**Hand-over after the customer visit**

The customer rents out small robot cells by the week, mostly to machine shops for loading and sorting light parts. They need a compact six-axis industrial arm, standing on its foot on their carts, 600 a year. Hirers drive them hard, crash them and tug at the cables.

- Load: 3 kg including the tool, its centre up to 100 mm ahead of the tool face and 50 mm to one side.
- Reach: at least 700 mm from the first axis to the tool face, with full load.
- Travel: at least ±150° about the base, and ±110° of tool tilt.
- Speed: at least 150°/s on the first three axes and 300°/s on the wrist axes.
- It returns to a taught point within ±0.05 mm.
- Mass: at most 50 kg, lifted by a single hook.
- Carts: four M10 bolts on a 200 mm square. Behind the first axis there are 300 mm, before the plugs go on.
- Tool face: ISO 9409-1-31.5-4-M5.
- Their cabinets feed six axes at 200 V, 650 W in all and 200 W at most on one axis, plus 24 V for brakes.
- Two 4 mm air lines and ten signal cores must come out near the wrist. The first hirers also want a simple suction tool.
- Two shifts a day, indoors, 5 to 40 °C, with dust and oil mist.
- If one of the first three axes overruns at full speed, nothing may break. With the power off, no joint may sink.
- A fitter must be able to change any motor, or all the cables, without parting the arm's links. Opening a cover must not shift taught points.
- It must still know its position after a month in the store without power, and a fitter must be able to restore that position on site.

---

**What each joint must hold**

1. **Link lengths.** I put the shoulder axis 100 mm ahead of the first axis and 300 mm up. Then come 290 mm to the elbow, an 85 mm offset, 300 mm to the wrist centre and 90 mm to the tool face. Reach is 100 + 290 + √(300² + 85²) + 90 = 792 mm.

2. **Motors and ratios.** The load's centre lies up to √(190² + 50²) = 196 mm from the wrist centre. The links' own weight (about 50 N m at J2, 14 at J3, 0.7 at the wrist) is an estimate, still to be tested.

| Axis | Motor, W | Ratio | Rated, N m | Needed, N m |
|---|---|---|---|---|
| J1 | 200 | 120 | 53 | acceleration only |
| J2 | 200 | 160 | 71 | 29.4 × 0.80 + 50 = 74 |
| J3 | 100 | 160 | 33 | 29.4 × 0.51 + 14 = 29 |
| J4 | 50 | 80 | 8 | 29.4 × 0.196 + 0.7 = 6.5 |
| J5 | 50 | 80 | 7.8 | 6.5 |
| J6 | 50 | 50 | 5.3 | 29.4 × 0.05 = 1.5 |

The motors add up to the cabinet's 650 W. J2 gives 0.637 N m × 160 × 0.70 = 71 N m, so it falls short at full stretch, and the cabinet allows no larger motor. At J3 a ratio of 120 would give only 0.318 × 120 × 0.65 = 25 N m. With 160 its motor reaches its 6,000 rpm limit at 225°/s. No reducer is rated below the torque in the table.

**Joints without play, closed against dirt**

3. **Strain wave gears.** A planetary gear with one arcminute of play would move the tool 0.00029 × 792 = 0.23 mm. Strain wave gears have practically none.

4. **One layout for J1 to J3.** Motor, gear and crossed roller bearing share an axis behind lip seals. J1 and J2 use a 60 × 90 × 13 bearing, J3 a 40 × 65 × 10. The stretched arm tips J1's bearing with about 74 + 18.5 × 9.81 × 0.1 = 92 N m, which counts as 2 × 92 / 0.075 = 2.5 kN on its 75 mm roller circle, against a static rating near 24 kN usual for that size. Peeled shims nip the rings, so tolerances don't become play.

5. **Friction shims under the cups.** J2's 200 N m peak is 13.3 kN at the 15 mm screw radius. Eight M6 screws at about 14 kN each hold 13.4 kN at a friction of 0.12, which leaves nothing over. Diamond-coated shims double the grip.

**An arm that stands beside its load**

6. **One-sided lower arm.** A fork round the shoulder would need a second leg over the end where the motor comes out. A single arm leaves that end free, but every J1 move twists it.

7. **A closed box inside it.** A cast 4 mm deck parts the cable channel from a closed box. Between the deck's two 26 mm core holes its torsion constant is about 232,000 mm⁴, which, holes aside, gives 27 GPa × 232,000 / 290 mm, or about 22,000 N m/rad. What the holes cost is to be worked out. Without the deck the arm would be an open channel, which twists far more easily. The box does its work without the sheet cover, so removing that should move no taught point.

**A slim wrist**

8. **Wrist motors in the forearm.** They are 88 mm long and the fork is 70 mm wide inside, so they can't lie across the wrist. Placed 100 mm back, they drive by toothed belts. A mitre pair turns the J6 drive, so tilting J5 also turns J6's input, and the controller must correct for it.

9. **A hollow J4.** A motor on the axis would block the cables, and cables outside would snag. J4 therefore has a hollow gear, with its motor 32.5 mm aside behind a 25/40 spur pair. Seven 4 mm lines pass a 14 mm liner and have 340 mm to twist in.

**Cables that survive and can be renewed**

10. **Rolling loops round J1.** Its gear and motor fill the centre, so two conduits roll round them at 66 mm radius. Each run is 89° long and gives up 170/2 = 85°. A smooth guide keeps them off the iron.

11. **Plugs that pass the joints.** The trunks' plugs are 8 × 11 mm and go through the 10 mm slots one at a time. The wrist loom passes J4 with bare contacts and gets its shells afterwards. The two base connectors are coded differently, so they can't be swapped.

12. **Motors out after four screws at J1 to J3.** Motor, plate and wave generator leave as one unit, while the gear's cup, ring and bearing stay in place. J1's passes a 102 × 108 mm hatch. The brake leaves with the motor, so J2 and J3 must be propped first.

**Crashes and lost positions**

13. **Buffered stops.** Stretched, the arm has about 6 kg m² round J1 (an estimate). At 210°/s that is ½ × 6 × 3.67² = 40 J. A pin leans 12 mm into polyurethane, with a peak near 2 × 40 / 0.012 = 6.7 kN. A rigid stop would pass far more into the castings. J2 and J3 have pins that meet buffers 1° beyond their range.

14. **Brakes and memory.** Every motor has a spring-applied brake and an absolute encoder with battery backup. A second socket takes the new battery before the old one comes out. Each joint has a pair of zero marks; at J6 the tool flange's dowel hole is one of them.

**Making, at 600 a year**

- Sand castings: the base in grey iron, where weight loads no joint, and ten A356 pieces. Dies would be too much tooling, and milling from solid can't reach the cored rooms. They need draft, machined seats and, for all but the wrist body, cores.
- Turned pieces: C45 for output flanges, clamp discs, gears, shafts and the large gear cases; 7075 or 6061 for most others, to save weight. Seats that must align are cut or ground in one holding.
- Laser-cut sheet: lid, arm cover, mark plates, motor slides, cup washers, bearing cap, connector plate.
- Moulded PP: the loop guide, whose tall flared wall leans outward for draft.
- Bought: motors, reducers, bearings, seals, cable bushes, belts, pulleys, mitre gears, connectors, buffers, lifting eye, and the suction tool's nozzle and rotary union.

**Assembly**

1. Close the J1 to J3 gears on the bench with cup and ring in view; add their motor units last.
2. Slip the V-ring over the base's rim. Fit the J1 and J2 drives to the turret, and bolt it to the base from below.
3. Bolt on the lower arm, then the elbow with the J3 and J4 drives.
4. Bolt the forearm to J4; fit wrist, J5 gear, motors and belts.
5. Thread the looms, fit bushes and earth screws, then the arm cover and mark plates.
6. Grease, close the covers, set the zeros, fit the tool.

**Check against the brief**

- Load at 700 mm, tool down: about 29.4 × 0.65 + 50 = 69 of 71 N m. That leaves only 3 % in hand on an estimate: the links' 50 N m must be worked out from the model, then tested.
- Load at the full 792 mm: missed for continuous holding, 74 against 71 N m. The 200 N m peak covers short moves, and at rest the brake takes over. Before release, the controller must get a lower load limit beyond 700 mm.
- Reach: met, 792 mm against 700.
- Travel: met, ±170° against ±150° and ±125° against ±110°. The suction tool's tubes meet the fork at 116° down, so with that tool J5 is limited to 110° there.
- Speed: 180°/s or more, and 375°/s or more at the wrist, within the motors' 6,000 rpm. With full load it is to be tested, since they are rated at 3,000 rpm. Raising 69 N m at 150°/s takes 69 × 2.62 / 0.7 = 258 W from J2's 200 W motor, so its overload time must be worked out first.
- Repeatability: to be tested. J4's spur play alone is 0.16/20/50 rad, or 0.03 mm at 190 mm.
- Mass: met, 45 kg against 50.
- Lifting by a single hook: missed. The eye is rated for 140 kg, but the base then hangs from J2 and J3, and a slipping brake would swing it at whoever steadies it. A rigid bracket between turret and elbow must lock both joints for every lift. The model doesn't have it. Before release I have to work out the pose that brings the eye over the arm's centre of mass, a seat for the bracket on the elbow, and the size of its screws; then the lift is to be tested.
- Cart and tool face: met; four 12 mm holes on 200 mm, four M5 on 31.5 mm, and the rear reaches 255 of 300 mm.
- Supply, air and signal lines: met; the lines come out on the forearm, about 150 mm behind the wrist's centre.
- Suction tool: drawn with one 15 mm cup; the buyer must say which parts it lifts and what supplies the vacuum.
- Tugs at the cables: not shown; the pull on the plugs and their plate is to be worked out.
- Overrun: to be tested. If J1's motor still drives, its 157 N m peak adds 157 × 0.012 / 0.092 = 20 J, so the stop must be reckoned for 60 J. Likewise J2's 200 N m add 200 × 0.010 / 0.062 = 32 J to its 27 J, and J3's 92 N m add 92 × 0.006 / 0.0515 = 11 J to its 8 J, so their stops must be reckoned for 59 and 19 J. J4 has no hard stop; only the controller protects its cables, so a second limit must be settled.
- Power off: to be tested. Every motor has a brake, and J2's must hold about 74 / 160 = 0.46 N m.
- Service with links joined: met by layout; 8 mm plugs pass 10 mm slots, and every motor leaves through a covered opening.
- Taught points with a cover off: to be tested. The lower arm keeps its closed box, but the forearm's motor bay is open on both sides without its covers, so they may stiffen it.
- Position: marks and battery are there; the month in store is to be tested.
- Two shifts, 5 to 40 °C, dust and oil mist: to be tested, once the gears' life at that duty is reckoned. The gears are sealed, but mist and dust must not reach the cable loops, the plugs and the battery board either. The turret's skirt alone would leave a gap of 112 - 107 = 5 mm round the base's turned rim. A rubber V-ring on that rim closes it: it stands at 129 mm and is pressed from 10.5 to 8 mm by the turret's turned face at 137 mm, so its lip still bears on that face when tolerances widen the room by 1.5 mm. Round bushes would leave gaps up to 8 mm wide in the J2 and J3 slots, so one slit rubber bush fills each slot round all four lines. The pry notch in the elbow's rear cover is 1.5 mm deep and leaves 2 mm of the 3.5 mm wall. Oil may still creep along the trunks' braid, and the V-ring's drag on J1 is to be measured. The cables in the lower arm stay exposed, and are to be tested in dust and mist.
- Casting risk: the lower arm's stop lugs are thicker than the walls that feed them. They get their own risers, and the first castings an X-ray.

design.py (build123d, millimetres) builds the pieces and their assembly, and ends with product, the parts list, where each made piece names the folder of its shop programs. Its other words: bodies: what moves as one, the first standing still; joins: how the copies of a body hold; joints: a tree, each at 0 in the pose drawn; couples: gears, screws, belts and cables; cables: drawn only; order: each copy with the way it comes from, and how far; show: about six seconds of the product at work; stands: false if it is held, hung or bolted down; mounted: what a wall, door or bench holds; slack: loose by nature, but captive; yearly: how many are made in a year; spec: the ratings, loads, sizes and flows of such a product; drives: what moves each axis; tools: tool points with their payload; unit: two parts of one bought reducer or screw. Part 1 of 5:

FILE: design.py
"""Compact six-axis arm, 3 kg payload: cast links, six AC servo motors with brakes, strain wave reducers."""

import functools
import math
from collections import defaultdict
from bisect import bisect
from itertools import accumulate
from types import SimpleNamespace as Sizes

from build123d import *


def polar(r, angle):
    return r * math.cos(math.radians(angle)), r * math.sin(math.radians(angle))


def circle_of(d, count, first=0):
    return [polar(d / 2, first + 360 * k / count) for k in range(count)]


# ---------------------------------------------------------------- axes and pose
SHOULDER_X, SHOULDER_Z, ARM_LENGTH, ELBOW_OFFSET, FORE_LENGTH, WRIST_LENGTH = 100, 300, 290, 85, 300, 90
SWING, LEAN, BEND, TILT = 1.5, -2, 24, 1.5
RANGES = dict(J1=(-170, 170), J2=(-45, 150), J3=(-190, 72), J4=(-190, 190), J5=(-125, 125), J6=(-360, 360))  # from the upright pose; forward and down are plus
TURRET = Rot(0, 0, SWING)
ARM = TURRET * Pos(SHOULDER_X, 0, SHOULDER_Z) * Rot(0, LEAN, 0)
ELBOW = ARM * Pos(0, 0, ARM_LENGTH) * Rot(0, BEND, 0) * Pos(0, 0, ELBOW_OFFSET)  # x lies on J4
WRIST = ELBOW * Pos(FORE_LENGTH, 0, 0) * Rot(0, TILT, 0)

# ---------------------------------------------------------------- shop sizes
DRAFT = 1.5
SLOPE = math.tan(math.radians(DRAFT))
BLEND, PAD_BLEND = 6, 2.5  # where two bodies of a casting meet, and round a pad
LEAD = 0.5  # lead-in chamfer
PLAY, CLOSE = 0.02, 0.005  # off the radius of a pilot, and of one that centres a strain wave gear (g5 in H6)
TIGHT = 0.02  # off the diameter of a hole for a pressed pin
PITCH = {3: 0.5, 4: 0.7, 5: 0.8, 6: 1, 8: 1.25, 10: 1.5, 12: 1.75}
TAP_DRILL = {3: 2.5, 4: 3.3, 5: 4.2, 6: 5, 8: 6.8, 10: 8.5, 12: 10.2}
CLEAR = {3: 3.4, 4: 4.5, 5: 5.5, 6: 6.6}
HEAD = {3: 5.5, 4: 7, 5: 8.5, 6: 10}  # ISO 4762
SINK = {3: 6, 4: 7.5, 5: 9, 6: 11}  # counterbores
POINT = 140  # drill point
# A bearing's shim starts thicker than its room, which is 0.4 to 0.7 with the ring's and the seat's tolerances. The room is measured, and the shim
# peeled until it stands one leaf proud, so the screws nip the ring before the clamping faces meet. The seats are h5 and H7: a press would change the rollers' preload
SHIM, SHIM_BOUGHT, SHIM_LEAF = 0.5, 0.8, 0.025
GRIP_SHIM = 0.2  # diamond-coated: doubles the friction under a cup's screws
MARK = (1.5, 1)  # width and depth of the grooves that line up at each joint's zero

# ---------------------------------------------------------------- base
FOOT, FOOT_T, FOOT_R, BOLT_PITCH, BOLT_HOLE, BOLT_SEAT = 222, 12, 11, 200, 12, 23
PAD_W, PAD_FACE = 62, 114.5  # locating pads
FOOT_DOWELS = [(-75, 93, 10), (78, 93, 6)]  # x, y, diameter; on both sides
DRUM_R, DRUM_TOP, BASE_WALL, BASE_FLOOR = 110, 142, 7, 9
BOX_REAR, BOX_KNEE, BOX_HALF, BOX_LOW, BOX_TOP, BOX_TAPER = -225, -149, 98, 3, 115, 16
ZERO_PAD_X, ZERO_PAD, ZERO_PAD_TOP = -178, (20, 30), 126
PEDESTAL_R, PEDESTAL_TOP, PEDESTAL_T, PEDESTAL_BORE = 39, 36, 12, 62  # so low that the J1 motor lifts out of mesh and tilts back through the hatch
# The J1 stop: a pin stands in a rubber-lined socket between two buffers, and the turret's dog tilts it by 12 mm against either (40 J at 7 kN)
STOP_R, STOP_DOG = 92, (33, 14, 13)  # the dog: long, thick, and high below its flared root
BASE_PIN, STOP_SLEEVE, BASE_BUFFER = (14, 80, 66), (18, 10), (16, 20, 30)  # diameter, length, depth below the rim; diameter and height; wide, long, high
STOP_POCKET, STOP_SWAY, STOP_LUG = (18, 54, 3.5), 12, (27, 80, 40)  # wide, long, corner; the slot's play for the pin; the lug: thick, wide above and below
BOX_RIM, BOX_OPENING = 10, (170, 89)
PLATE, PLATE_Z = (192, 108, 3), (BOX_LOW + BOX_TOP) / 2
PLATE_SCREWS = [(y, z) for y in (-89, 24, 89) for z in (-48.5, 48.5)]
SOCKET, SOCKET_HOLES, SOCKET_CUT = (43, 93, 24), (32, 83), (35, 60)  # bulkhead housings, size 10 B
SOCKET_Y = (-65, -5)  # 60 apart, so that both cable hoods' levers close, which are 57 wide
SOCKET_FLANGE, SOCKET_CODE = 5, (12, 25)  # the coding pins' places
AIR_INLETS, AIR_THREAD, USER_INLET, USER_TURN = [(74, -10), (74, -32)], 10, (48, -20), 45
BOARD, BOARD_AT, BOARD_HOLES, BOARD_LIFT = (60, 40, 1.6), (50, 21), (52, 32), 8
BATTERY, BATTERY_AT, EARTH_AT = (18, 34), (21.5, -19), (-35, -35)
BASE_EARTH, EARTH_LUG = (-200, -77, 24), (12, 18)  # the base's own earth screw, on a lug behind the connector plate; the lug's width and length
ZERO_BLOCK, ZERO_BLOCK_HOLES = (18, 26, 4, 6, 15), [(-3, -7), (-3, 7)]  # length, width, foot, upright, height

# ---------------------------------------------------------------- turret
SKIRT_R, SKIRT_LOW, SKIRT_RIM, SKIRT_SLOPE, TURRET_WALL = 140, 134, 153, 24, 7
TOWER_HALF, TOWER_REAR, TOWER_FRONT, TOWER_TOP, TOWER_ROUND = 85, -109, 112, 282, 12
LABYRINTH = (112, 117)  # a lip round the base's rim
SKIRT_SEAL = (107, 129, 8)  # the V-ring between them: radius of the base's turned rim, height of the ring's foot, and the ring's fitted height (10.5 when free)
GUSSET_T, GUSSET_FOOT, GUSSET_ANGLE = 12, -54, 27
# The far gusset is milled 3 mm clear of the arm cover, and deeper for the cover's screw: radius, width, from and to angle, floor
GUSSET_RELIEFS = [(85, 20, 150, 182, 82), (83.6, 12, 150, 182, 78)]
LUG_TIP, LUG_TIP_W, LUG_ROOT_W, LUG_T, LUG_HOLES = -166, 24, 68, 9, (-159, -149)
SHOULDER_NEAR, SHOULDER_FAR, SHOULDER_R = -111, 86, (68, 76, 74)  # radii: near end, middle, far end
SHOULDER_LOBE = (-50, -50, 19)  # cable lobe: centre and radius
SIDE_PAD_X, SIDE_PAD_Z, SIDE_PAD_W, SIDE_PAD_FACE = (-58, -28), (195, 235), 15, -93
GREASE_Z, GREASE_BOSS, GREASE_FACE = (195, 231), 25, -89
LID_X, LID_R, LID_FRONT, LID_T = -24, 70, 21, 2
LID_SCREWS = [(x, s * y) for x, y in ((-53, 57), (-4, 61)) for s in (-1, 1)]
# The opening under the lid passes the J1 motor with its 89 mm plate, and lies over all four of the plate's screws
HATCH_ENDS, HATCH_W, HATCH_CORNER, HATCH_RIM, RIM_FRONT = (-86, 16), 108, 20, 13, 4
TUBE_R, CABLE_WELL = (48, 56), (70, 164, 13)  # the J1 motor's well; the two harness holes' distance, angle and radius
DRUM_PLUG_Y, DRUM_PLUG_SEAT, GREASE_THREAD = -48, 371.5, 8

# ---------------------------------------------------------------- lower arm
ARM_NEAR, ARM_FAR, ARM_WALL, ARM_COVER_T = 88, 142, 6, 3
# A cast deck parts the harness's channel from a closed box that runs from hub to hub; the box takes the arm's twist, and the cover none of it
ARM_DECK, ARM_SKIN, DECK_ENDS = 118, 4, (0, ARM_LENGTH)  # the deck's near face; the thickness of deck and far wall; where the deck begins and ends
DECK_WINDOWS, DECK_WINDOW = (95, 215), 26  # hold the box's core, and let its sand out
HUB_R = (74, 62)
WAIST = [(54, 40), (46, 160), (51, 262)]  # half width, height
ARM_COVER_ENDS, ARM_COVER_GAP = (60, 246), 3  # the gap lets the cover be drawn off between the two drums
ARM_SCREWS = [(s * x, z) for x, z in ((37, 75), (39, 232)) for s in (-1, 1)]
ZERO_PLATE_Z, ZERO_PLATE, ZERO_BOLTS = (89, 215), (30, 18, 2), [(-7.5, 0), (7.5, 0)]
ZERO_FIELD, ZERO_FIELD_ENDS = (58, 0.5, 3.5), [(66, 100), (197, 238)]  # a sunk field round each zero plate: width, depth, corner; from and to height
DRUM_PLATE, DRUM_FLAT = (22, 14, 2), (20, 2)  # on each drum, the mate of the arm's zero plate; its flat: width, and shift toward the arm
ARM_BOSS_R, ARM_POCKET, ARM_WEB, END_COVER_T = (38, 29), (62, 47), 12, 7
ARM_TIE, ARM_EARTH, ARM_STUD_D = (0, 150), (18, 186), 11  # bosses for the harness tie and the earth screw

# ---------------------------------------------------------------- elbow
ELBOW_REAR, ELBOW_NECK, ELBOW_FRONT, ELBOW_WALL, RING_R = -70, 80, 95, 4, 59
RING_LUG = (12, 61.5)  # faces the forearm's lug at J4's zero: width, reach below the axis
RING_HOLE, RING_HOLE_X, RING_HOLE_AT = (3, 4), 101, 234  # a small blind hole low in the ring's rim: diameter, depth; its angle round J4
# x, y0, y1, z0, z1, fullness above and below, widest line
ELBOW_ROWS = [(ELBOW_REAR, -66, 66, -95, 66, (2.3, 4), 0), (-20, -66, 66, -92, 66.5, (2.3, 3.6), 0), (30, -66, 66, -78, 66.5, (2.2, 2.7), 0),
              (60, -66, 66, -68, 66, (2.1, 2.2), 0), (ELBOW_NECK, -66, 66, -66, 66, (2, 2), 0)]
COVER_ROWS = [(-147, -59, 59, -90, 52, (2.3, 4), 0), (-110, -63, 63, -93, 60, (2.3, 4), 0), ELBOW_ROWS[0]]
COVER_ROUND, COVER_WALL, COVER_EAR, CHANNEL_R = 20, 3.5, 5, 7
PRY_NOTCH = (-39, 6, 3.5, 2)  # in the near rim: height, width, depth, and reach into the wall, which it doesn't pierce
COVER_SCREWS = [(s * y, z) for y, z in ((56, 23), (47, -77)) for s in (-1, 1)]
BARREL_NEAR, BARREL_FAR, BARREL_R, BARREL_LOBE = -99, 86, (61, 64, 61.5), (-43, 49, 20)
EYE_X, EYE_SEAT, EYE_BOSS, EYE_TURN = 76, 72, 18, 50
LAMP_AT, LAMP_SEAT, LAMP_D, LAMP_THREAD = (12, -24), 60, 13, 10
ELBOW_TIE_X, ELBOW_PORT_X, ELBOW_PAD, ELBOW_SPOT = -56, 4, 58, 65.4  # on the far wall: the wrist harness's tie and the J3 grease port; their inner pads and outer seats
ROLL_BORE, ROLL_LAND, RING_T, RING_SCREWS = 100, 18, 9, circle_of(109, 6, 30)

# ---------------------------------------------------------------- caps: flange radius, lobe, dome radius, face radius, height, screw circle, first screw
SHOULDER_CAP = dict(r=SHOULDER_R[0], lobe=SHOULDER_LOBE, dome=60, face=50, high=40.5, screws=63, first=0)
ELBOW_CAP = dict(r=BARREL_R[0], lobe=BARREL_LOBE, dome=52, face=43.5, high=36, screws=55.5, first=70)
CAP_FLANGE, CAP_WALL, CAP_ROUND, SCOOP_R = 5, 3.5, 4, 5

# ---------------------------------------------------------------- forearm and wrist
FORE_ROOT, FORE_HALF, FORE_SIDE, CHEEK_IN = 109, 47, 50, 35
CROTCH = [(238, 26), (223, FORE_HALF)]  # the fork's root, which the wrist swings up to
ROOT_LUG = (12, 16, 61)  # length, width, reach below the axis
SIDE_FLANGE, SIDE_WALL, SERVICE_PAD, SERVICE_CUT = 4, 3.2, 8, 22
STEP_X, STEP_HIGH, SIDE_BEVEL = (180, 233), (16, 22), 12
FAR_REAR, FAR_HIGH, FAR_BEVEL = 124, 28, 5
PAD_SCREWS = [(115, 0), (173, -41), (173, 41)]
RIM_SCREWS = [(115, -41), (115, 41), (247, -41), (247, 41), (342, 0)]
FAR_SCREWS = RIM_SCREWS + PAD_SCREWS[:1]
BAY, BAY_HALF, BAY_CORNER, BAY_RIB, ROOT_T = (122, 229), 43, (9, 13), (167, 177, 28), 11  # the motor bay; rib: from, to, inner edge
ROOT_SCREWS, ROOT_PILOT = [(y, z) for y in (-20, 20) for z in (-21, 21)], 30
LEDGES, LEDGE_POCKET = (FORE_SIDE, 39), (162, 245, -1, 36.5)  # the wrist motors' seats, far and near: each pulley lies wholly on its shaft; the near seat's pocket
CHEEK_POCKET, CHEEK_FLOOR = (241, 4, 11), 39  # lightens each cheek: from x, the rim and the screws' bosses that stay
CHEEK_SINK, CHEEK_SEAT, CHEEK_SCREWS, TILT_BORE = 69, 44, circle_of(62, 6, 30), 56
TIE_AT, SADDLE_AT, SADDLE = (203, -18), (66, -14), (8, 8, 31.8)  # the tool's tubes are tied to the forearm and under the wrist
SPARE_HOLE = (147, -39)  # a plugged thread on top, for a user's bracket
ROOT_DOWEL = [(30, 0)]
FITTINGS, USER_SOCKET, USER_HOLE, USER_SCREWS = [(134, 19), (160, 20)], (146, -15), 20, [(-13, -13), (13, 13)]
WRIST_HALF, WRIST_BLOCK, WRIST_FRONT, NOSE_FACE, NOSE_R, NOSE_LOBE, NOSE_REACH, NOSE_SCREW = 33, 36, 78, 84, 32, 15, 41, 24.5
NIPPLE_X, NIPPLE_SEAT, NIPPLE_SPOT = 44, 31.6, 12  # the J6 grease nipple under the nose
NOSE_SPOT_X, NOSE_SPOT, NOSE_SPOT_TILT = 70, (8, 1), 45  # a spot face on the upper near lobe: diameter, depth; how far round from the top
NOSE_SCREWS = [(a * NOSE_SCREW, b * NOSE_SCREW) for a in (-1, 1) for b in (-1, 1)]
TOOL_DISC, TOOL_STEM, BANJO, NOZZLE, CUP = (42, 11), (14, 29), (18, 12), (12, 29), (15, 5)  # the user's vacuum tool: diameters and lengths

# ---------------------------------------------------------------- motors (with brake and absolute encoder)
MOTOR_200 = Sizes(watts=200, side=60, corner=30, flange=6, spigot=50, circle=70, m=5, screws=4, lengths=(72, 36, 24), neck=14, grams=(850, 280, 380, 90))
MOTOR_100 = Sizes(watts=100, side=40, corner=19, flange=5, spigot=30, circle=46, m=4, screws=2, lengths=(70, 36, 26), neck=12, grams=(400, 120, 210, 70))
MOTOR_50 = Sizes(watts=50, side=40, corner=19, flange=5, spigot=30, circle=46, m=4, screws=2, lengths=(42, 28, 18), neck=8, grams=(240, 70, 170, 50))
SPIGOT_T, MOTOR_PLUG, SHAFT_50, FLAT = 2.5, (7, 10, 12), 22.5, 0.5


# ---------------------------------------------------------------- strain wave drives
def drive_sizes(**given):
    """A drive's sizes, and its stations along z: the output face is 0 and the motor lies below."""
    g = Sizes(**given)
    g.race = -g.land - g.bearing[2]  # the bearing's inner end
    g.boss_z = g.race - g.disc_t  # the cup's output face
    g.spigot_z = g.boss_z - 2.5  # the end of the flange's spigot, inside the cup
    g.seat = round(g.boss_z - g.cup, 1)  # the rigid ring's two faces
    g.back = round(g.seat - g.width, 1)
    g.hub_end = round(g.back - g.proud, 1)
    return g


G25 = drive_sizes(size=25, od=85, width=10, circle=75, count=12, first=15, m=4, pitch_d=63.5, cup=21.8, boss=40, boss_t=5.3, boss_bore=20, boss_circle=30, boss_count=8, boss_m=6,
                  proud=5.2, hub=25, shaft=11, key=4, grams=(210, 84, 126), bearing=(60, 90, 13), bearing_grams=(173, 127), seal=(70, 85, 8), land=12, disc_t=9, washer_t=2,
                  out_pilot=30, out_circle=46, out_count=8, out_m=6, out_depth=12, dowel=5, flange=112, mount=-30, body=90, bolt_circle=101, bolt_m=5, motor=MOTOR_200, motor_z=-85,
                  input_seal=(14, 24, 6), plate_holes=(0, 3, 8, 11), screws=Sizes(cup=25, ring=16, plate=30, retainer=12, bolt=35, out=20, motor=14))
G20 = drive_sizes(size=20, od=70, width=7.5, circle=62, count=12, first=15, m=3, pitch_d=50.8, cup=21.3, boss=32, boss_t=4.3, boss_bore=16, boss_circle=24, boss_count=8, boss_m=5,
                  proud=4.7, hub=21, shaft=9, key=3, grams=(130, 56, 84), bearing=(40, 65, 10), bearing_grams=(85, 65), seal=(50, 62, 7), land=11, disc_t=6.5, washer_t=2,
                  out_pilot=20, out_circle=33, out_count=6, out_m=5, out_depth=7.5, dowel=4, flange=92, mount=-25, body=75, bolt_circle=83, bolt_m=4, motor=MOTOR_100, motor_z=-71.5,
                  input_seal=(12, 22, 5), plate_holes=(0, 3, 6, 9), screws=Sizes(cup=20, ring=14, plate=25, retainer=10, bolt=30, out=18, motor=12))
# the tool flange is ISO 9409-1-31.5-4-M5; its 40 mm rim stands 6 proud of the nose plate
G14 = drive_sizes(size=14, od=50, width=6, circle=44, count=6, first=0, m=3, pitch_d=35.6, cup=18.5, boss=23, boss_t=3, boss_bore=11, boss_circle=17, boss_count=6, boss_m=4,
                  proud=4, hub=14.6, shaft=6, key=0, grams=(45, 18, 27), bearing=(30, 55, 10), bearing_grams=(70, 50), seal=(40, 50, 5), land=14, disc_t=2.5, washer_t=1.5,
                  out_pilot=20, out_circle=31.5, out_count=4, out_m=5, out_depth=9, dowel=5, screws=Sizes(cup=14, ring=14, plate=25))
RATIOS = dict(J1=120, J2=160, J3=160, J4=50, J5=80, J6=50)
PILOT_T, WALL_T = 4, 14  # an output's pilot; the wall that a gear case is bolted to
# Each drum's far end. slot, for the harness: radius, width, from and to angle; it faces along the arm at the middle of the joint's range.
# The lower arm's stop pin (angle; diameter, length, depth) swings in a track (radius, width), which ends at a buffer (length) and a cast lug (least thickness).
# The buffers give 10 mm at J2 (27 J at 6 kN) and 6 mm at J3 (8 J at 3 kN). zero: the angle, height and y of the drum's zero plate, whose screws pass those of the arm cover.
SHOULDER_END = Sizes(gear=G25, slot=(62.5, 10, 26, 49), track=(62, 12), buffer=24, lug=14, pin=270, pin_size=(10, 50, 30), swing=[-a for a in RANGES["J2"][::-1]], zero=(90, 73, 77))
ELBOW_END = Sizes(gear=G20, slot=(51, 10, 197.5, 224.5), track=(51.5, 10), buffer=15, lug=5.5, pin=90, pin_size=(8, 45, 25), swing=RANGES["J3"], zero=(270, 60.5, 76))
OVERTRAVEL, BUFFER_TOP, BUFFER_PLAY, SLOT_PLACES = 1, 85, 0.5, 3  # degrees from a range's end to the buffer

# J4: hollow strain wave unit 17 and its spur stage
HOLLOW = Sizes(od=84, flange=7, circle=74, count=12, body=64, depth=28.5, out_z=20, low=-35.5, bore=19, shaft=24, out=54, out_circle=40, input=32, in_circle=25.5)
ROLL_DISC, ROLL_DISC_T, GUARD, GUARD_GROUND = 100, 8, (17, 15, 14), 17.03  # the guard tube is ground to s6 for a reamed seat
UNIT_X = FORE_ROOT - ROLL_DISC_T - HOLLOW.out_z
GEAR_X, GEAR_W, MODULE, WHEEL_TEETH, PINION_TEETH, BACKLASH, PINION_HUB = 38, 10, 1, 40, 25, 0.08, (16, 6.5)
ROLL_CENTRES = MODULE * (WHEEL_TEETH + PINION_TEETH) / 2
ROLL_CLOCK = 315  # where the motor lies round J4, clear of the J3 motor's way out
ROLL_PLATE_X, ROLL_PLATE_T, ROLL_PLATE_SCREWS, GUARD_SEAL = 28, 8, [polar(44.5, a) for a in (10, 90, 180, 260)], (17, 25, 4)
ROLL_PORTS, GUARD_LEAD = [polar(26, a) for a in (180, 230)], (0.6, 2.2)  # grease inlet and vent; the guard tube's lead-in for its seal: deep, long
ROLL_WAIST, ROLL_HOLE, ROLL_HOLES = [(35, 53.5, 67.5), (41.5, 67.5, 76)], 12, [polar(41.5, a) for a in (28, 50, 72, 110, 135, 160, 198, 220, 242)]  # lighten the housing: radius, from, to
ELBOW_PLUGS_Z, PLUG, PLUG_PITCH = (18, 33), (14, 18), 9
HARNESS_PLUG, PLUG_SEAT = (8, 11), 4  # slim enough for the 10 mm slots of J2 and J3; the floor of its socket

# wrist: belts, bearings and mitre gears
BELT_PITCH, BELT_TEETH, BELT_W, PULLEY_TEETH, PULLEY_W, PULLEY_HUB, PULLEY_FLANGE = 3, 88, 6, 20, 10, (22, 8), 22
CLAMP_SLIT, CLAMP_X, CLAMP_SEAT = 0.8, -7.3, 3.5  # a motor pulley's hub is slit, and cut free of its teeth; where the screw across the slit lies, and its head
BELT_CENTRES, MOTOR_Z = (BELT_TEETH - PULLEY_TEETH) * BELT_PITCH / 2, 20.5
MOTOR_X = FORE_LENGTH - math.sqrt(BELT_CENTRES**2 - MOTOR_Z**2)
SLIDE_T, SLIDE_SLOTS = 3, [(-28, 11.5), (33.5, -12), (33.5, 0)]
TILT_BEARING, SMALL_BEARING, TILT_SEAT, TILT_RACE = (40, 52, 7), (6, 19, 6), 36, 19
MITRE_TEETH, MITRE_FACE, MITRE_BACK, MITRE_HUB, GEAR_ROOM = 20, 4, 20, 16, 24
TRUNNION_END, TRUNNION_SCREWS = 50, circle_of(31, 4, 45)
INPUT_FLANGE, INPUT_STEP, INPUT_LENGTH, INPUT_NOSE, CASE_LIP, COLLAR, RACE_LIP = 3.5, 8.5, 18.5, 23.5, 9, (8, 1), (22, 1.5)
WRIST_GROOVE, WRIST_GROOVE_DEPTH = (27, 6, 40, 320), 15  # lightens the wrist, round the trunnion: radius, width, from and to angle
INPUT_PORTS, WRIST_WEB, WRIST_ACCESS = circle_of(30, 2, 90), 7, (3.8, 9)  # grease ways; the web that the J6 gear is bolted to, and its screws' holes
SLIDE_OUTLINE = [(-36, 0), (-22, -20), (21, -20), (40, -17), (40, 5), (21, 15.5), (21, 20), (-21, 20), (-21, 15.5), (-36, 15.5)]
GREASE_PORTS, PORT_THREAD, GREASE_WAY, FLANGE_WAY = (90, 270), 5, 3, 4

# ---------------------------------------------------------------- harness
POWER_TRUNK, SIGNAL_TRUNK, LEAD_D, TUBE_D, WIRE_D = 8, 8, 4, 4, 1.6
# Round J1 the harness makes two rolling loops, each in a corrugated conduit; they run between the turret's well and a smooth guide that shields them from the iron.
LOOP_R, LOOP_TIE, LOOP_BEND, LOOP_POST = 66, 140, 8, 35  # radius; angle of the holders in base and turret, and of the bend; the upper holders' posts
LOOP_SIDES, CONDUIT, HOLDER_T, HOLDER_W, HOLDER_SEAT = (-1, 1), (16, 12.4), 1, 10, 2.5  # the near and the far loop; the conduit, outside and inside; its holder's wall, width and seat
GUIDE_R, GUIDE_T, GUIDE_H, GUIDE_BORE = (76, 77.5), 2, 131, 96  # inside radius at foot and top, wall, height, the hole in its floor
GUIDE_SPAN, GUIDE_FLARE, GUIDE_SCREWS = 148, (16, 45), [polar(53, a) for a in (-45, 45)]  # it is open to the box beyond this angle, where its ends flare: radius, angle
TIE_FOOT, TIE_STUD = 5, 4
ARM_BUNDLE, WRIST_BUNDLE, TOOL_BUNDLE = 20, 13, 11
# in the lower arm: diameter, place in the slots, and place across and deep in the bundle (the tubes share one place)
ARM_CABLES = dict(air_a=(TUBE_D, 2, -2, -7.7), air_b=(TUBE_D, 2, 2, -7.7), signal=(SIGNAL_TRUNK, 0, 0, 6), power=(POWER_TRUNK, 1, 0, -2))
BIGHT_R = 25  # two bights on each side of the arm's tie: 20 mm or more are left over at the ends of J2's and J3's ranges
BUSH_SEAT, BUSH_OVER, SQUEEZE = 10.8, 0.3, 0.15  # a slot's lobes; how much wider its rubber bush is before it is pushed in; how much of a round bush's wall is squeezed, but 1 on the diameter at most
ROLL_BUNDLE, ROLL_LOOP = 12.6, -128  # the seven leads and tubes that pass J4, and how far back they loop


# ================================================================ shaping helpers
def cross_section(x, y0, y1, z0, z1, n, mid):
    """The outline across X at x: y0 to y1 wide at height mid, z0 to z1 high. n: 2 an ellipse, 4 nearly square, above and below."""
    y, half, edges = (y0 + y1) / 2, (y1 - y0) / 2, []
    for high, power in zip((z1 - mid, z0 - mid), n):
        turns = [k * math.pi / 400 for k in range(401)]
        rise = [abs(math.sin(t)) ** (2 / power) if 0 < k < 400 else 0 for k, t in enumerate(turns)]
        fine = [Vector(x, y + half * math.copysign(abs(math.cos(t)) ** (2 / power), math.cos(t)), mid + high * r) for t, r in zip(turns, rise)]
        run = [0, *accumulate((b - a).length for a, b in zip(fine, fine[1:]))]
        spots = [(bisect(run, s := run[-1] * k / 12) - 1, s) for k in range(1, 12)]
        points = [fine[0], *(fine[i] + (fine[i + 1] - fine[i]) * ((s - run[i]) / (run[i + 1] - run[i])) for i, s in spots), fine[-1]]
        ways = [Vector(0, 0, way * high).normalized() * (run[-1] / 12) for way in (1, -1)]
        edges.append(Edge.make_spline(points, ways, parameters=list(range(13)), scale=False))
    return Wire(edges)


def inset(row, by, x=None):
    """The same section, smaller all round."""
    return (row[0] if x is None else x, row[1] + by, row[2] - by, row[3] + by, row[4] - by, *row[5:])


def lofted(rows, ruled=False):
    return Solid.make_loft([cross_section(*row) for row in rows], ruled)


def facing(origin, way, across=None):
    """A place whose z points along way."""
    return Location(Plane(origin, x_dir=across or ((0, 1, 0) if abs(way[0]) > 0.9 else (1, 0, 0)), z_dir=way))


def half_section(profile):
    """The face to revolve about Z, from corners (radius, z); a third number breaks the corner, a negative one rounds it."""
    with BuildSketch(Plane.XZ) as face:
        with BuildLine():
            Polyline([p[:2] for p in profile], close=True)
        make_face()
        for r, z, size in [p for p in profile if len(p) == 3]:
            corner = face.vertices().sort_by_distance((r, z, 0))[0]
            chamfer(corner, size) if size > 0 else fillet(corner, -size)
    return face.sketch


def spun(profile):
    with BuildPart() as solid:
        revolve(half_section(profile), Axis.Z)
    return solid.part


def lobed(r, lobe, z, lobe_r=None):
    """A circle with a rounded corner drawn out to the lobe's centre; with lobe_r 0, the plain circle in the same four arcs."""
    x, y, small = lobe[0], lobe[1], lobe[2] if lobe_r is None else lobe_r
    toward = math.degrees(math.atan2(y, x))
    spread = math.degrees(math.acos((r - small) / math.hypot(x, y))) if small else 50
    on = lambda radius, turn, x0=0, y0=0: Vector(x0, y0, z) + Vector(*polar(radius, toward + turn))
    edges = [Edge.make_three_point_arc(on(r, spread), on(r, 180), on(r, -spread))]
    if small:
        a, b = on(small, -spread, x, y), on(small, spread, x, y)
        edges += [Edge.make_line(on(r, -spread), a), Edge.make_three_point_arc(a, on(small, 0, x, y), b), Edge.make_line(b, on(r, spread))]
    else:
        edges += [Edge.make_three_point_arc(on(r, p), on(r, (p + q) / 2), on(r, q)) for p, q in ((-spread, -12), (-12, 12), (12, spread))]
    return Wire(edges)


def seams(whole, *parts):
    """The edges of whole along which two of the parts meet."""
    shells = [Compound(part.faces()) for part in parts]
    lies_on = lambda edge, shell: all(shell.distance_to(edge @ t) < 1e-3 for t in (0.2, 0.7))
    return [edge for edge in whole.edges() if sum(lies_on(edge, shell) for shell in shells) > 1]


def point_of(d):
    """The height of a drill's point."""
    return d / 2 / math.tan(math.radians(POINT / 2))


def hole(kind, d, depth, wall, **more):
    """A hole going down from z = 0, with the cutter that shapes it; wall: its corners (radius, z) from mouth to axis."""
    return Sizes(kind=kind, d=d, depth=depth, cutter=spun([(0, 0), *wall]), **more)


@functools.cache
def tapped(m, depth, through=0):
    """A blind one is drilled three pitches deeper than its thread."""
    core, end = TAP_DRILL[m], round(depth + 3 * PITCH[m], 1)
    floor = [(0, -depth)] if through else [(core / 2, -depth), (core / 2, -end), (0, -end - point_of(core))]
    return hole("tapped", m, depth, [(m / 2, 0), (m / 2, -depth), *floor], core=core, end=end, through=through)


@functools.cache
def reamed(d, depth, through=0):
    """A dowel hole; a blind one is drilled a little deeper."""
    core, end = round(d - 0.2, 1), depth + 1
    floor = [(0, -depth)] if through else [(core / 2, -depth), (core / 2, -end), (0, -end - point_of(core))]
    return hole("reamed", d, depth, [(d / 2, 0), (d / 2, -depth), *floor], core=core, end=end, through=through)


@functools.cache
def drilled(d, depth, sink=0, sink_depth=0):
    """A plain hole, with a counterbore if asked."""
    mouth = [(sink / 2, 0), (sink / 2, -sink_depth), (d / 2, -sink_depth)] if sink else [(d / 2, 0)]
    return hole("drilled", d, depth, [*mouth, (d / 2, -depth), (0, -depth)], sink=sink, sink_depth=sink_depth)


@functools.cache
def bored(d, depth):
    """A seat, with its lead-in."""
    return hole("bored", d, depth, [(d / 2 + LEAD, 0), (d / 2, -LEAD), (d / 2, -depth), (0, -depth)])


@functools.cache
def marked(length):
    """A zero mark: a groove along x."""
    with BuildPart() as groove:
        with BuildSketch():
            SlotCenterToCenter(length, MARK[0])
        extrude(amount=MARK[1], both=True)
    return Sizes(kind="marked", d=MARK[0], depth=MARK[1], length=length, cutter=groove.part)


HOLE_TABLE = []  # every hole that has been cut, with its places


def holes(kind, face, spots=((0, 0),)):
    """Cuts a hole at each spot of a face, in the part being built."""
    places = [face * Pos(*spot) for spot in spots]
    HOLE_TABLE.append((kind, places))
    with Locations(*places):
        add(kind.cutter, mode=Mode.SUBTRACT)


UP, DOWN, NEAR, FAR, AHEAD, BACK = (0, 0, 1), (0, 0, -1), (0, -1, 0), (0, 1, 0), (1, 0, 0), (-1, 0, 0)
LOW = (Align.CENTER, Align.CENTER, Align.MIN)


def top(z):
    return Pos(0, 0, z)


def under(z):
    return facing((0, 0, z), DOWN)


def near(y, x=0, z=0):
    """A face that looks toward -y; its spots are (x, z)."""
    return facing((x, y, z), NEAR)


def far(y, x=0, z=0):
    """A face that looks toward +y; its spots are (x, -z)."""
    return facing((x, y, z), FAR)


def flipped(spots):
    return [(a, -b) for a, b in spots]


# ================================================================ outer forms of the castings
def connector_box(by, rear):
    """The box behind the drum, by smaller all round, ending square at x = rear."""
    half, reach = BOX_HALF - by, 95
    nose = (BOX_KNEE + reach, half - reach * math.tan(math.radians(BOX_TAPER)))
    with BuildPart() as box:
        with BuildSketch(Plane.XY.offset(BOX_LOW + by)) as plan:
            Polygon((rear - 10, -half), (BOX_KNEE, -half), (nose[0], -nose[1]), nose, (BOX_KNEE, half), (rear - 10, half), align=None)
            if not by:
                fillet(plan.vertices().group_by(Axis.X)[1], 30)
        extrude(amount=BOX_TOP - BOX_LOW - 2 * by, taper=1.1)
        fillet([e for e in box.edges().group_by(Axis.Z)[-1] if abs(e.center().Y) > 1], 3)
        split(bisect_by=Plane.YZ.offset(rear))
    return box.part


@functools.cache
def base_form():
    lean = 1.1 * math.tan(math.radians(1))
    rim, box = DRUM_R - lean * (DRUM_TOP - FOOT_T), connector_box(0, BOX_REAR)
    with BuildPart() as blended:
        drum = spun([(0, BOX_LOW), (DRUM_R + lean * (FOOT_T - BOX_LOW), BOX_LOW), (rim, DRUM_TOP), (0, DRUM_TOP)])
        add([drum, box])
        fillet([e for e in seams(blended.part, drum, box) if e.center().Z > BOX_LOW + 1], BLEND)
    with BuildPart() as base:
        revolve(half_section([(0, 0), (DRUM_R + 8, 0), (DRUM_R + 8, FOOT_T - 0.5), (DRUM_R, FOOT_T - 0.5, -4), (rim, DRUM_TOP), (0, DRUM_TOP)]), Axis.Z)
        Box(FOOT - 1, FOOT - 1, 2 * DRUM_TOP, align=LOW, mode=Mode.INTERSECT)
        with BuildSketch():
            RectangleRounded(FOOT, FOOT, FOOT_R)
        extrude(amount=FOOT_T, taper=DRAFT)
        with BuildSketch():
            with Locations((PAD_FACE - 5, 0)):
                Rectangle(10, PAD_W)
            with Locations((0, 5 - PAD_FACE)):
                Rectangle(PAD_W, 10)
        extrude(amount=FOOT_T - 1)
        add(blended.part)
        with BuildSketch(Plane.XY.offset(BOX_TOP)):
            with Locations((ZERO_PAD_X, 0)):
                RectangleRounded(ZERO_PAD[0] + 4, ZERO_PAD[1] + 4, 4)
        extrude(amount=ZERO_PAD_TOP - BOX_TOP, taper=10)
    return base.part


def cone_z(r, drop=0):
    """The height of the skirt's cone at a radius."""
    return SKIRT_RIM - drop + (SKIRT_R - r) * math.tan(math.radians(SKIRT_SLOPE))


def tower(by):
    with BuildPart() as solid:
        with BuildSketch(Plane.XY.offset(SKIRT_LOW + 6)):
            with Locations(((TOWER_REAR + TOWER_FRONT) / 2, 0)):
                SlotOverall(TOWER_FRONT - TOWER_REAR - 2 * by, 2 * (TOWER_HALF - by))
        extrude(amount=TOWER_TOP - by - SKIRT_LOW - 6)
        fillet(solid.edges().group_by(Axis.Z)[-1], TOWER_ROUND - by)
    return solid.part


def barrel(place, radii, ends, lobe, lobe_end):
    """A joint's drum about y, widest on the parting, and the cable lobe at its near end."""
    grown = 1.2 * SLOPE * (lobe_end - ends[0])
    drum = spun([(0, -ends[0]), (radii[0], -ends[0]), (radii[1], 0), (radii[2], -ends[1]), (0, -ends[1])])
    return place * drum, place * Solid.make_loft([lobed(radii[0] - 1, lobe, -ends[0]), lobed(radii[0] - 1 + grown, lobe, -lobe_end, lobe[2] + grown)], True)


@functools.cache
def turret_form():
    with BuildPart() as turret:
        revolve(half_section([(0, SKIRT_LOW), (SKIRT_R, SKIRT_LOW, -1.5), (SKIRT_R, SKIRT_RIM, -6), (70, cone_z(70)), (0, cone_z(70))]), Axis.Z)
        skirt = turret.part
        add(tower(0))
        fillet(seams(turret.part, skirt, tower(0)), BLEND)
        drum, lobe = barrel(near(0, SHOULDER_X, SHOULDER_Z), SHOULDER_R, (SHOULDER_NEAR, SHOULDER_FAR), SHOULDER_LOBE, -20)
        add(drum)
        fillet(seams(turret.part, drum, tower(0)), BLEND)
        add(lobe)
        # two gussets carry the drum
        rise = lambda x: TOWER_TOP + (x - GUSSET_FOOT) * math.tan(math.radians(GUSSET_ANGLE))
        with BuildPart(mode=Mode.PRIVATE) as gusset:
            with BuildSketch(Plane.XZ.offset(TOWER_HALF - GUSSET_T - 6)):
                Polygon((-84, rise(-84)), (-84, TOWER_TOP - 30), (60, TOWER_TOP - 30), (60, rise(60)), align=None)
            extrude(amount=GUSSET_T + 6, taper=3)
            with BuildSketch(Plane.XY.offset(TOWER_TOP)):
                Rectangle(400, 2 * (TOWER_HALF - GUSSET_T))
            extrude(amount=100, mode=Mode.SUBTRACT)
            with BuildSketch():
                with Locations(((TOWER_REAR + TOWER_FRONT) / 2 + 20, 0)):
                    SlotOverall(TOWER_FRONT - TOWER_REAR + 40, 2 * TOWER_HALF)
            extrude(amount=400, mode=Mode.INTERSECT)
        add([gusset.part, mirror(gusset.part, Plane.XZ, mode=Mode.PRIVATE)])
        # zero lug, bracket pads and grease bosses
        with BuildSketch(Plane.XY.offset(SKIRT_LOW)):
            Polygon((LUG_TIP, -LUG_TIP_W / 2), (-132, -LUG_ROOT_W / 2), (-132, LUG_ROOT_W / 2), (LUG_TIP, LUG_TIP_W / 2), align=None)
        extrude(amount=LUG_T)
        with BuildSketch(Plane.XZ.offset(-SIDE_PAD_FACE)):
            with Locations(*[(x, sum(SIDE_PAD_Z) / 2) for x in SIDE_PAD_X]):
                SlotCenterToCenter(SIDE_PAD_Z[1] - SIDE_PAD_Z[0], SIDE_PAD_W, rotation=90)
        tower_side = turret.part
        pads = extrude(amount=-21, taper=-3)
        fillet(seams(turret.part, tower_side, pads), PAD_BLEND)
        with Locations(*[near(GREASE_FACE, 0, z) for z in GREASE_Z]):
            Cone(GREASE_BOSS / 2 + 2, GREASE_BOSS / 2, 7, align=(Align.CENTER, Align.CENTER, Align.MAX))
    return turret.part


def arm_outline(by):
    """The lower arm from the side, by smaller all round; its y runs up the arm."""
    with BuildSketch() as outline:
        with BuildLine():
            side = [(x - by, z) for x, z in WAIST]
            ThreePointArc(*side)
            ThreePointArc(*[(-x, z) for x, z in side])
            Line(side[0], (-side[0][0], side[0][1]))
            Line(side[2], (-side[2][0], side[2][1]))
        make_face()
        for z, r in zip((0, ARM_LENGTH), HUB_R):
            with Locations(Pos(0, z) * Rot(0, 0, -90 if z else 90)):
                Circle(r - by)
        fillet(outline.vertices(), 12 + by)
    return outline.sketch.face()


def arm_slab(levels):
    """A solid through outlines (by, y)."""
    return Solid.make_loft([near(y) * arm_outline(by).outer_wire() for by, y in levels], True)


@functools.cache
def arm_form():
    with BuildPart() as arm:
        add(arm_slab([(0, ARM_NEAR), (SLOPE * (ARM_FAR - ARM_NEAR), ARM_FAR)]))
        fillet(arm.edges().group_by(Axis.Y)[-1], 7)
    return arm.part


@functools.cache
def elbow_form():
    with BuildPart() as elbow:
        body, drum = lofted(ELBOW_ROWS), Part.fuse(*barrel(near(0, 0, -ELBOW_OFFSET), BARREL_R, (BARREL_NEAR, BARREL_FAR), BARREL_LOBE, -30))
        add([body, drum])
        fillet(seams(elbow.part, body, drum), BLEND)
        add(lofted([ELBOW_ROWS[-1], inset(ELBOW_ROWS[-1], ELBOW_ROWS[-1][2] - RING_R, ELBOW_FRONT)], True))
        with Locations((EYE_X, 0, EYE_SEAT)):
            Cone(EYE_BOSS / 2 + 2, EYE_BOSS / 2, 14, align=(Align.CENTER, Align.CENTER, Align.MAX))
    return elbow.part


def cover_body(wall):
    """The rear cover's outside, or with a wall its inside."""
    with BuildPart() as solid:
        add(lofted([inset(COVER_ROWS[0], wall, COVER_ROWS[0][0] + wall), *[inset(row, wall) for row in COVER_ROWS[1:]]]))
        fillet(solid.faces().sort_by(Axis.X)[0].edges(), COVER_ROUND - wall)
    return solid.part


def channels(by, start):
    """The four screw channels of the rear cover, open outward and to the rear."""
    with BuildPart() as solid:
        for y, z in COVER_SCREWS:
            out = math.degrees(math.atan2(z + 35 * (z < 0), y))
            with BuildSketch(Plane.YZ.offset(start)):
                with Locations(Vector(y, z) + Vector(*polar(15, out))):
                    SlotCenterToCenter(30, 2 * (CHANNEL_R + by), rotation=out)
            extrude(amount=-90, taper=-DRAFT)
    return solid.part


@functools.cache
def rear_cover_form():
    with BuildPart() as cover:
        add(cover_body(0))
        add(channels(0, ELBOW_REAR - COVER_EAR), mode=Mode.SUBTRACT)
    return cover.part


def cap_dome(cap, wall):
    small = cap["lobe"][2] - (cap["r"] - cap["dome"])
    with BuildPart() as dome:
        add(Solid.make_loft([lobed(cap["dome"] - wall, cap["lobe"], 0 if wall else CAP_FLANGE, small - wall), lobed(cap["face"] - wall, cap["lobe"], cap["high"] - wall, 0)], True))
        fillet(dome.faces().sort_by(Axis.Z)[-1].edges(), CAP_ROUND - wall / 4)
    return dome.part


def cap_screws(cap):
    return circle_of(2 * cap["screws"], 4, cap["first"])


def cap_form(cap):
    with BuildPart() as solid:
        add(Solid.make_loft([lobed(cap["r"], cap["lobe"], 0), lobed(cap["r"] - 0.3, cap["lobe"], CAP_FLANGE, cap["lobe"][2] - 0.3)], True))
        add(cap_dome(cap, 0))
        with Locations(*[(x, y, CAP_FLANGE) for x, y in cap_screws(cap)]):
            Cone(SCOOP_R, SCOOP_R + 2, cap["high"], align=LOW, mode=Mode.SUBTRACT)
    return solid.part

def fore_outline(by, y, rear=FORE_ROOT, nose=None):
    """The forearm from the side at y, by smaller all round; nose draws its round end further back."""
    r, x = FORE_HALF - by, FORE_LENGTH - (nose or 0)
    a, b, c, d = (rear, y, r), (x, y, r), (x, y, -r), (rear, y, -r)
    return Wire([Edge.make_line(a, b), Edge.make_three_point_arc(b, (x + r, y, 0), c), Edge.make_line(c, d), Edge.make_line(d, a)])


FORK_GAP = [*CROTCH, (CROTCH[1][0], 70), (370, 70), (370, -70), (CROTCH[1][0], -70), *flipped(CROTCH[::-1])]


@functools.cache
def forearm_block():
    with BuildPart() as fore:
        add(Solid.make_loft([fore_outline(0, -FORE_SIDE), fore_outline(-SLOPE * FORE_SIDE, 0), fore_outline(0, FORE_SIDE)], True))
        with BuildSketch(Plane.XY.offset(2 - FORE_HALF)):
            with Locations((FORE_ROOT + ROOT_LUG[0] / 2, 0)):
                Rectangle(*ROOT_LUG[:2])
        extrude(amount=FORE_HALF - 2 - ROOT_LUG[2])
    return fore.part


def side_dome(rear, high, bevel, wall, nose=0):
    """A raised field of a forearm cover, which lies on y = 0 and rises toward -y."""
    foot = 0 if wall else SIDE_FLANGE
    with BuildPart() as dome:
        add(Solid.make_loft([fore_outline(0.4 + 1.25 * wall, -foot, rear + wall), fore_outline(bevel + wall, wall - high, rear + 4 + wall, nose)], True))
        fillet(dome.faces().sort_by(Axis.Y)[0].edges(), 3 - wall / 4)
    return dome.part


def near_domes(wall):
    with BuildPart() as domes:
        add(side_dome(STEP_X[0], STEP_HIGH[0], 3, wall))
        with Locations((STEP_X[1] + 4, 0, 0)):
            Box(200, 100, 200, align=(Align.MIN, Align.CENTER, Align.CENTER), mode=Mode.SUBTRACT)
        add(side_dome(STEP_X[1] - 4, STEP_HIGH[1], SIDE_BEVEL, wall, 3))
    return domes.part


def scoops(spots, by=0):
    """Room for the heads of a forearm cover's screws; with by, the bosses round them."""
    with BuildPart() as cones:
        with Locations(*[near(1 if by else -SIDE_FLANGE, x, z) for x, z in spots]):
            Cone(SCOOP_R - 0.5 + by, SCOOP_R + 3 + by, 30, align=LOW)
    return cones.part


def side_flange():
    return Solid.make_loft([fore_outline(0, 0, FORE_ROOT + 1), fore_outline(0.2, -SIDE_FLANGE, FORE_ROOT + 1.2)], True)


@functools.cache
def near_cover_form():
    rear, half = FORE_ROOT + 1.4, FORE_HALF - 0.6
    with BuildPart() as cover:
        add(side_flange())
        add(near_domes(0))
        with BuildSketch(Plane.XZ.offset(SIDE_FLANGE)):  # the service pad
            Polygon((rear, half - SERVICE_CUT), (rear, SERVICE_CUT - half), (rear + SERVICE_CUT, -half), (STEP_X[0] + 3, -half), (STEP_X[0] + 3, half), (rear + SERVICE_CUT, half), align=None)
        extrude(amount=SERVICE_PAD - SIDE_FLANGE, taper=8)
        add(scoops(RIM_SCREWS[2:]), mode=Mode.SUBTRACT)
    return cover.part


@functools.cache
def far_cover_form():
    with BuildPart() as cover:
        add(side_flange())
        add(side_dome(FAR_REAR, FAR_HIGH, FAR_BEVEL, 0))
        add(scoops(RIM_SCREWS[2:]), mode=Mode.SUBTRACT)
    return cover.part


def nose_outline(by=0):
    """The wrist's nose from the front: round, with a lobe for each screw."""
    with BuildSketch() as outline:
        with Locations(Rot(0, 0, 45)):
            Circle(NOSE_R - by)
        for turn in (45, -45):
            RectangleRounded(2 * (NOSE_REACH - by), NOSE_LOBE - 2 * by, 3.5 - by, rotation=turn)
        fillet([v for v in outline.vertices() if abs(math.hypot(v.X, v.Y) - NOSE_R + by) < 0.01], 3.5 + by)
    return outline.sketch.face()


@functools.cache
def wrist_form():
    with BuildPart() as wrist:
        with BuildSketch(Plane.XZ):
            with BuildLine():
                edge = WRIST_HALF + 1.2
                ThreePointArc((0, edge), (-edge, 0), (0, -edge))
                Polyline((0, -edge), (WRIST_BLOCK, SLOPE * WRIST_BLOCK - edge), (WRIST_BLOCK, edge - SLOPE * WRIST_BLOCK), (0, edge))
            make_face()
        extrude(amount=WRIST_HALF, both=True)
        fall = math.tan(math.radians(1.1)) * (WRIST_FRONT - WRIST_BLOCK)
        add(Solid.make_loft([Plane.YZ.offset(x) * nose_outline(by).outer_wire() for by, x in ((-fall / 2, WRIST_BLOCK), (fall / 2, WRIST_FRONT))], True))
        Box(2 * WRIST_LENGTH, 2 * WRIST_HALF, 2 * NOSE_REACH, mode=Mode.INTERSECT)
    return wrist.part


# ================================================================ the castings: cored rooms, then the machined faces
def out_bolts(g):
    return circle_of(g.out_circle, g.out_count, 180 / g.out_count)


def out_dowel(g):
    return [(g.out_circle / 2, 0)]


def case_bolts(g):
    return circle_of(g.bolt_circle, 8, 22.5)


def output_seat(g, face, web):
    """What a drive's output flange is bolted to: pilot bore, bolt holes and dowel hole through a web."""
    holes(bored(g.out_pilot, web + 1), face)
    holes(drilled(CLEAR[g.out_m], web + 1), face, out_bolts(g))
    holes(reamed(g.dowel, web + 1, 1), face, out_dowel(g))


def curved_slot(r, width, first, last):
    with BuildSketch() as slot:
        SlotArc(Edge.make_three_point_arc(*[polar(r, a) for a in (first, (first + last) / 2, last)]), width)
    return slot.sketch


def recess_r(end):
    return end.track[0] + end.track[1] / 2


def buffer_faces(end):
    """The angles at which the stop pin meets its two buffers, each with the way in which the buffer runs on."""
    gap = OVERTRAVEL + math.degrees(end.pin_size[0] / 2 / end.track[0])
    return [(end.pin + swing + way * gap, way) for swing, way in zip(end.swing, (-1, 1))]


def tracks(end):
    """The stop pin's track and the harness's, from and to angle; the two lugs stand between them."""
    r, width = end.track
    first, last = (face + way * math.degrees((end.buffer - width / 2) / r) for face, way in buffer_faces(end))
    lug = math.degrees((width + end.lug) / r)
    return [(first, last), (last + lug, first + 360 - lug)]


def slot_spot(end, k):
    """One of the places in a harness slot."""
    r, _, first, last = end.slot
    return polar(r, first + (last - first) * k / (SLOT_PLACES - 1))


def drum_flat(end, x, z):
    """The flat for a drum's zero plate; its y points to the lower arm."""
    u, v = polar(1, end.zero[0])
    return facing((x + u * end.zero[1], end.zero[2], z + v * end.zero[1]), (u, 0, v), (v, 0, -u))


def drum_seat(end, x, z):
    """The far end of a drum: recess, tracks, seat and bolt holes of the gear case, the harness slot with the lobes that hold its bush, and the zero plate's flat."""
    g, floor = end.gear, ARM_NEAR + end.gear.mount
    holes(drilled(g.flange + 2, ARM_NEAR - floor), far(ARM_NEAR, x, z))
    for span in tracks(end):
        extrude(near(floor, x, z) * curved_slot(*end.track, *span), amount=ARM_NEAR - floor, dir=FAR, mode=Mode.SUBTRACT)
    holes(bored(g.body, WALL_T + 1), far(floor, x, z))
    holes(tapped(g.bolt_m, WALL_T + 1, 1), far(floor, x, z), case_bolts(g))
    holes(drilled(BUSH_SEAT, WALL_T + 1), far(floor, x, z), flipped([slot_spot(end, k) for k in range(SLOT_PLACES)]))
    extrude(near(floor, x, z) * curved_slot(*end.slot), amount=WALL_T + 1, dir=NEAR, mode=Mode.SUBTRACT)
    with Locations(drum_flat(end, x, z) * Pos(0, DRUM_FLAT[1])):
        Box(3 * DRUM_PLATE[0], DRUM_FLAT[0], 5, align=LOW, mode=Mode.SUBTRACT)
    holes(tapped(3, 5.5), drum_flat(end, x, z), ZERO_BOLTS)


def drum_room(end, cap, start, lobe_end):
    """The inside of a drum and its cable lobe, along -y: from the cap's seat to the gear case's wall."""
    wall, mouth, wide = WALL_T - ARM_NEAR - end.gear.mount, cap["screws"] - 5.5, recess_r(end) + 1
    small = cap["lobe"][2]
    bosses = [Pos(x, y, -start - 14) * Solid.make_cylinder(5, 18) for x, y in cap_screws(cap)]
    lobe = Solid.make_loft([lobed(mouth - 2, cap["lobe"], z, small - 8) for z in (3 - start, -lobe_end)], True)
    return spun([(0, 3 - start), (mouth, 3 - start), (mouth, -start - 12), (cap["r"] - 5, -start - 20), (wide, 0), (wide, wall), (0, wall)]).fuse(lobe).cut(*bosses)


@functools.cache
def base_room():
    inner = DRUM_R - BASE_WALL
    with BuildPart() as room:
        revolve(half_section([(0, PEDESTAL_TOP + 2.5), (PEDESTAL_R, PEDESTAL_TOP + 2.5), (PEDESTAL_R + 3, BASE_FLOOR, -5), (inner, BASE_FLOOR, -5), (inner - 2.5, DRUM_TOP + 3), (0, DRUM_TOP + 3)]), Axis.Z)
        with BuildPart(mode=Mode.PRIVATE) as box:
            add(connector_box(BASE_WALL, BOX_REAR + BOX_RIM))
            Cylinder(inner - 10, 2 * DRUM_TOP, mode=Mode.SUBTRACT)
        add(box.part)
        with BuildSketch(Plane.YZ.offset(BOX_REAR - 3)):
            with Locations((0, PLATE_Z)):
                RectangleRounded(*BOX_OPENING, 8)
        extrude(amount=BOX_RIM + 4)
        for wide, deep in zip(STOP_LUG[1:], (BASE_BUFFER[2], BASE_PIN[2])):  # the lug that carries the J1 stop
            with BuildSketch(Plane.XZ):
                edge, low = STOP_R - STOP_LUG[0] / 2, DRUM_TOP - deep - 5
                Polygon((edge, DRUM_TOP + 3), (edge, low), (inner + 2, low - 8), (inner + 2, DRUM_TOP + 3), align=None)
            extrude(amount=wide / 2, both=True, mode=Mode.SUBTRACT)
        with BuildSketch(Plane.YZ.offset(BASE_EARTH[0] - 2)):
            SlotCenterPoint((BASE_EARTH[1], BOX_LOW), BASE_EARTH[1:], EARTH_LUG[0])
        extrude(amount=EARTH_LUG[1], mode=Mode.SUBTRACT)
    return room.part


def pedestal_hollow(high):
    return spun([(0, 0), (PEDESTAL_BORE / 2 + 2.5, 0), (PEDESTAL_BORE / 2 + 0.5, high), (0, high)])


BOLT_SPOTS = [(a * BOLT_PITCH / 2, b * BOLT_PITCH / 2) for a in (-1, 1) for b in (-1, 1)]
BASE_REAR = facing((BOX_REAR, 0, PLATE_Z), BACK, (0, -1, 0))  # its spots are (-y, z)


def from_behind(spots):
    return [(-y, z) for y, z in spots]


def loop_ties(angle):
    return [polar(LOOP_R, side * angle) for side in LOOP_SIDES]


STOP_FLOOR, STOP_SOCKET = DRUM_TOP - BASE_BUFFER[2], DRUM_TOP - BASE_PIN[2] + STOP_SLEEVE[1]
STOP_FACE, STOP_FACE_LOW = GUIDE_R[1] + GUIDE_T + 0.5, DRUM_TOP - BASE_PIN[2] - 7  # the stop's lug is milled back, clear of the loop guide


def stop_pocket():
    with BuildSketch() as pocket:
        with Locations((STOP_R, 0)):
            RectangleRounded(*STOP_POCKET)
    return pocket.sketch


def make_base():
    with BuildPart() as base:
        add(base_form())
        add(base_room(), mode=Mode.SUBTRACT)
        add(pedestal_hollow(PEDESTAL_TOP - PEDESTAL_T - 2.5), mode=Mode.SUBTRACT)
        holes(drilled(PEDESTAL_BORE, 5), under(PEDESTAL_TOP - PEDESTAL_T - 5))
        holes(drilled(2 * PEDESTAL_R + 10, 5), top(PEDESTAL_TOP + 5))
        rim, foot, _ = SKIRT_SEAL  # the rim is turned for the V-ring, with a shoulder under it
        revolve(half_section([(rim, foot), (DRUM_R + 1, foot), (DRUM_R + 1, DRUM_TOP + 1), (rim - LEAD - 1, DRUM_TOP + 1), (rim, DRUM_TOP - LEAD)]), Axis.Z, mode=Mode.SUBTRACT)
        output_seat(G25, top(PEDESTAL_TOP), PEDESTAL_T)
        holes(drilled(BOLT_HOLE, FOOT_T, BOLT_SEAT, 2), top(FOOT_T), BOLT_SPOTS)
        for x, y, d in FOOT_DOWELS:
            holes(reamed(d, FOOT_T + 2, 1), under(0), [(x, y), (x, -y)])
        holes(tapped(4, 8), BASE_REAR, from_behind(PLATE_SCREWS))
        holes(tapped(4, 8), Pos(ZERO_PAD_X, 0, ZERO_PAD_TOP), ZERO_BLOCK_HOLES)
        extrude(top(STOP_FLOOR) * stop_pocket(), amount=BASE_BUFFER[2], mode=Mode.SUBTRACT)
        with BuildSketch(Plane.XY.offset(STOP_SOCKET)):
            with Locations((STOP_R, 0)):
                SlotCenterToCenter(STOP_SWAY, STOP_POCKET[0], rotation=90)
        extrude(amount=STOP_FLOOR - STOP_SOCKET, mode=Mode.SUBTRACT)
        holes(drilled(*STOP_SLEEVE), top(STOP_SOCKET), [(STOP_R, 0)])
        with Locations((STOP_FACE, 0, STOP_FACE_LOW)):
            Box(10, STOP_LUG[1] + 4, DRUM_TOP, align=(Align.MAX, Align.CENTER, Align.MIN), mode=Mode.SUBTRACT)
        holes(tapped(4, BASE_FLOOR, 1), under(0), loop_ties(LOOP_TIE) + GUIDE_SCREWS)
        holes(drilled(EARTH_LUG[0] + 2, 2), behind(BASE_EARTH[0] - 2), from_behind([BASE_EARTH[1:]]))  # a bare seat, masked from the paint
        holes(tapped(4, 9), behind(BASE_EARTH[0]), from_behind([BASE_EARTH[1:]]))
    return base.part


def lid_face(r, front):
    with BuildSketch() as face:
        with Locations((LID_X, 0)):
            Circle(r)
        with Locations((front, 0)):
            Rectangle(200, 200, align=(Align.MIN, Align.CENTER), mode=Mode.SUBTRACT)
        fillet(face.vertices().group_by(Axis.X)[-1], 8)
    return face.sketch


def hatch_face():
    rear, front = HATCH_ENDS
    with BuildSketch() as face:
        with BuildLine():
            middle, half = rear + HATCH_W / 2, HATCH_W / 2
            ThreePointArc((middle, half), (rear, 0), (middle, -half))
            Polyline((middle, -half), (front, -half), (front, half), (middle, half))
        make_face()
        fillet(face.vertices().group_by(Axis.X)[-1], HATCH_CORNER)
    return face.sketch


J1_MOUNT = PEDESTAL_TOP - G25.mount
SKIRT_IN = SKIRT_R - TURRET_WALL
WELL_TOP = round(cone_z(TOWER_HALF))


@functools.cache
def turret_well():
    """The tube in which the J1 drive hangs."""
    return spun([(G25.body / 2 - 2.5, J1_MOUNT), (TUBE_R[1], J1_MOUNT), (TUBE_R[1], WELL_TOP), (TUBE_R[0], WELL_TOP), (TUBE_R[0], J1_MOUNT + WALL_T + 6), (G25.body / 2 - 2.5, J1_MOUNT + WALL_T)])
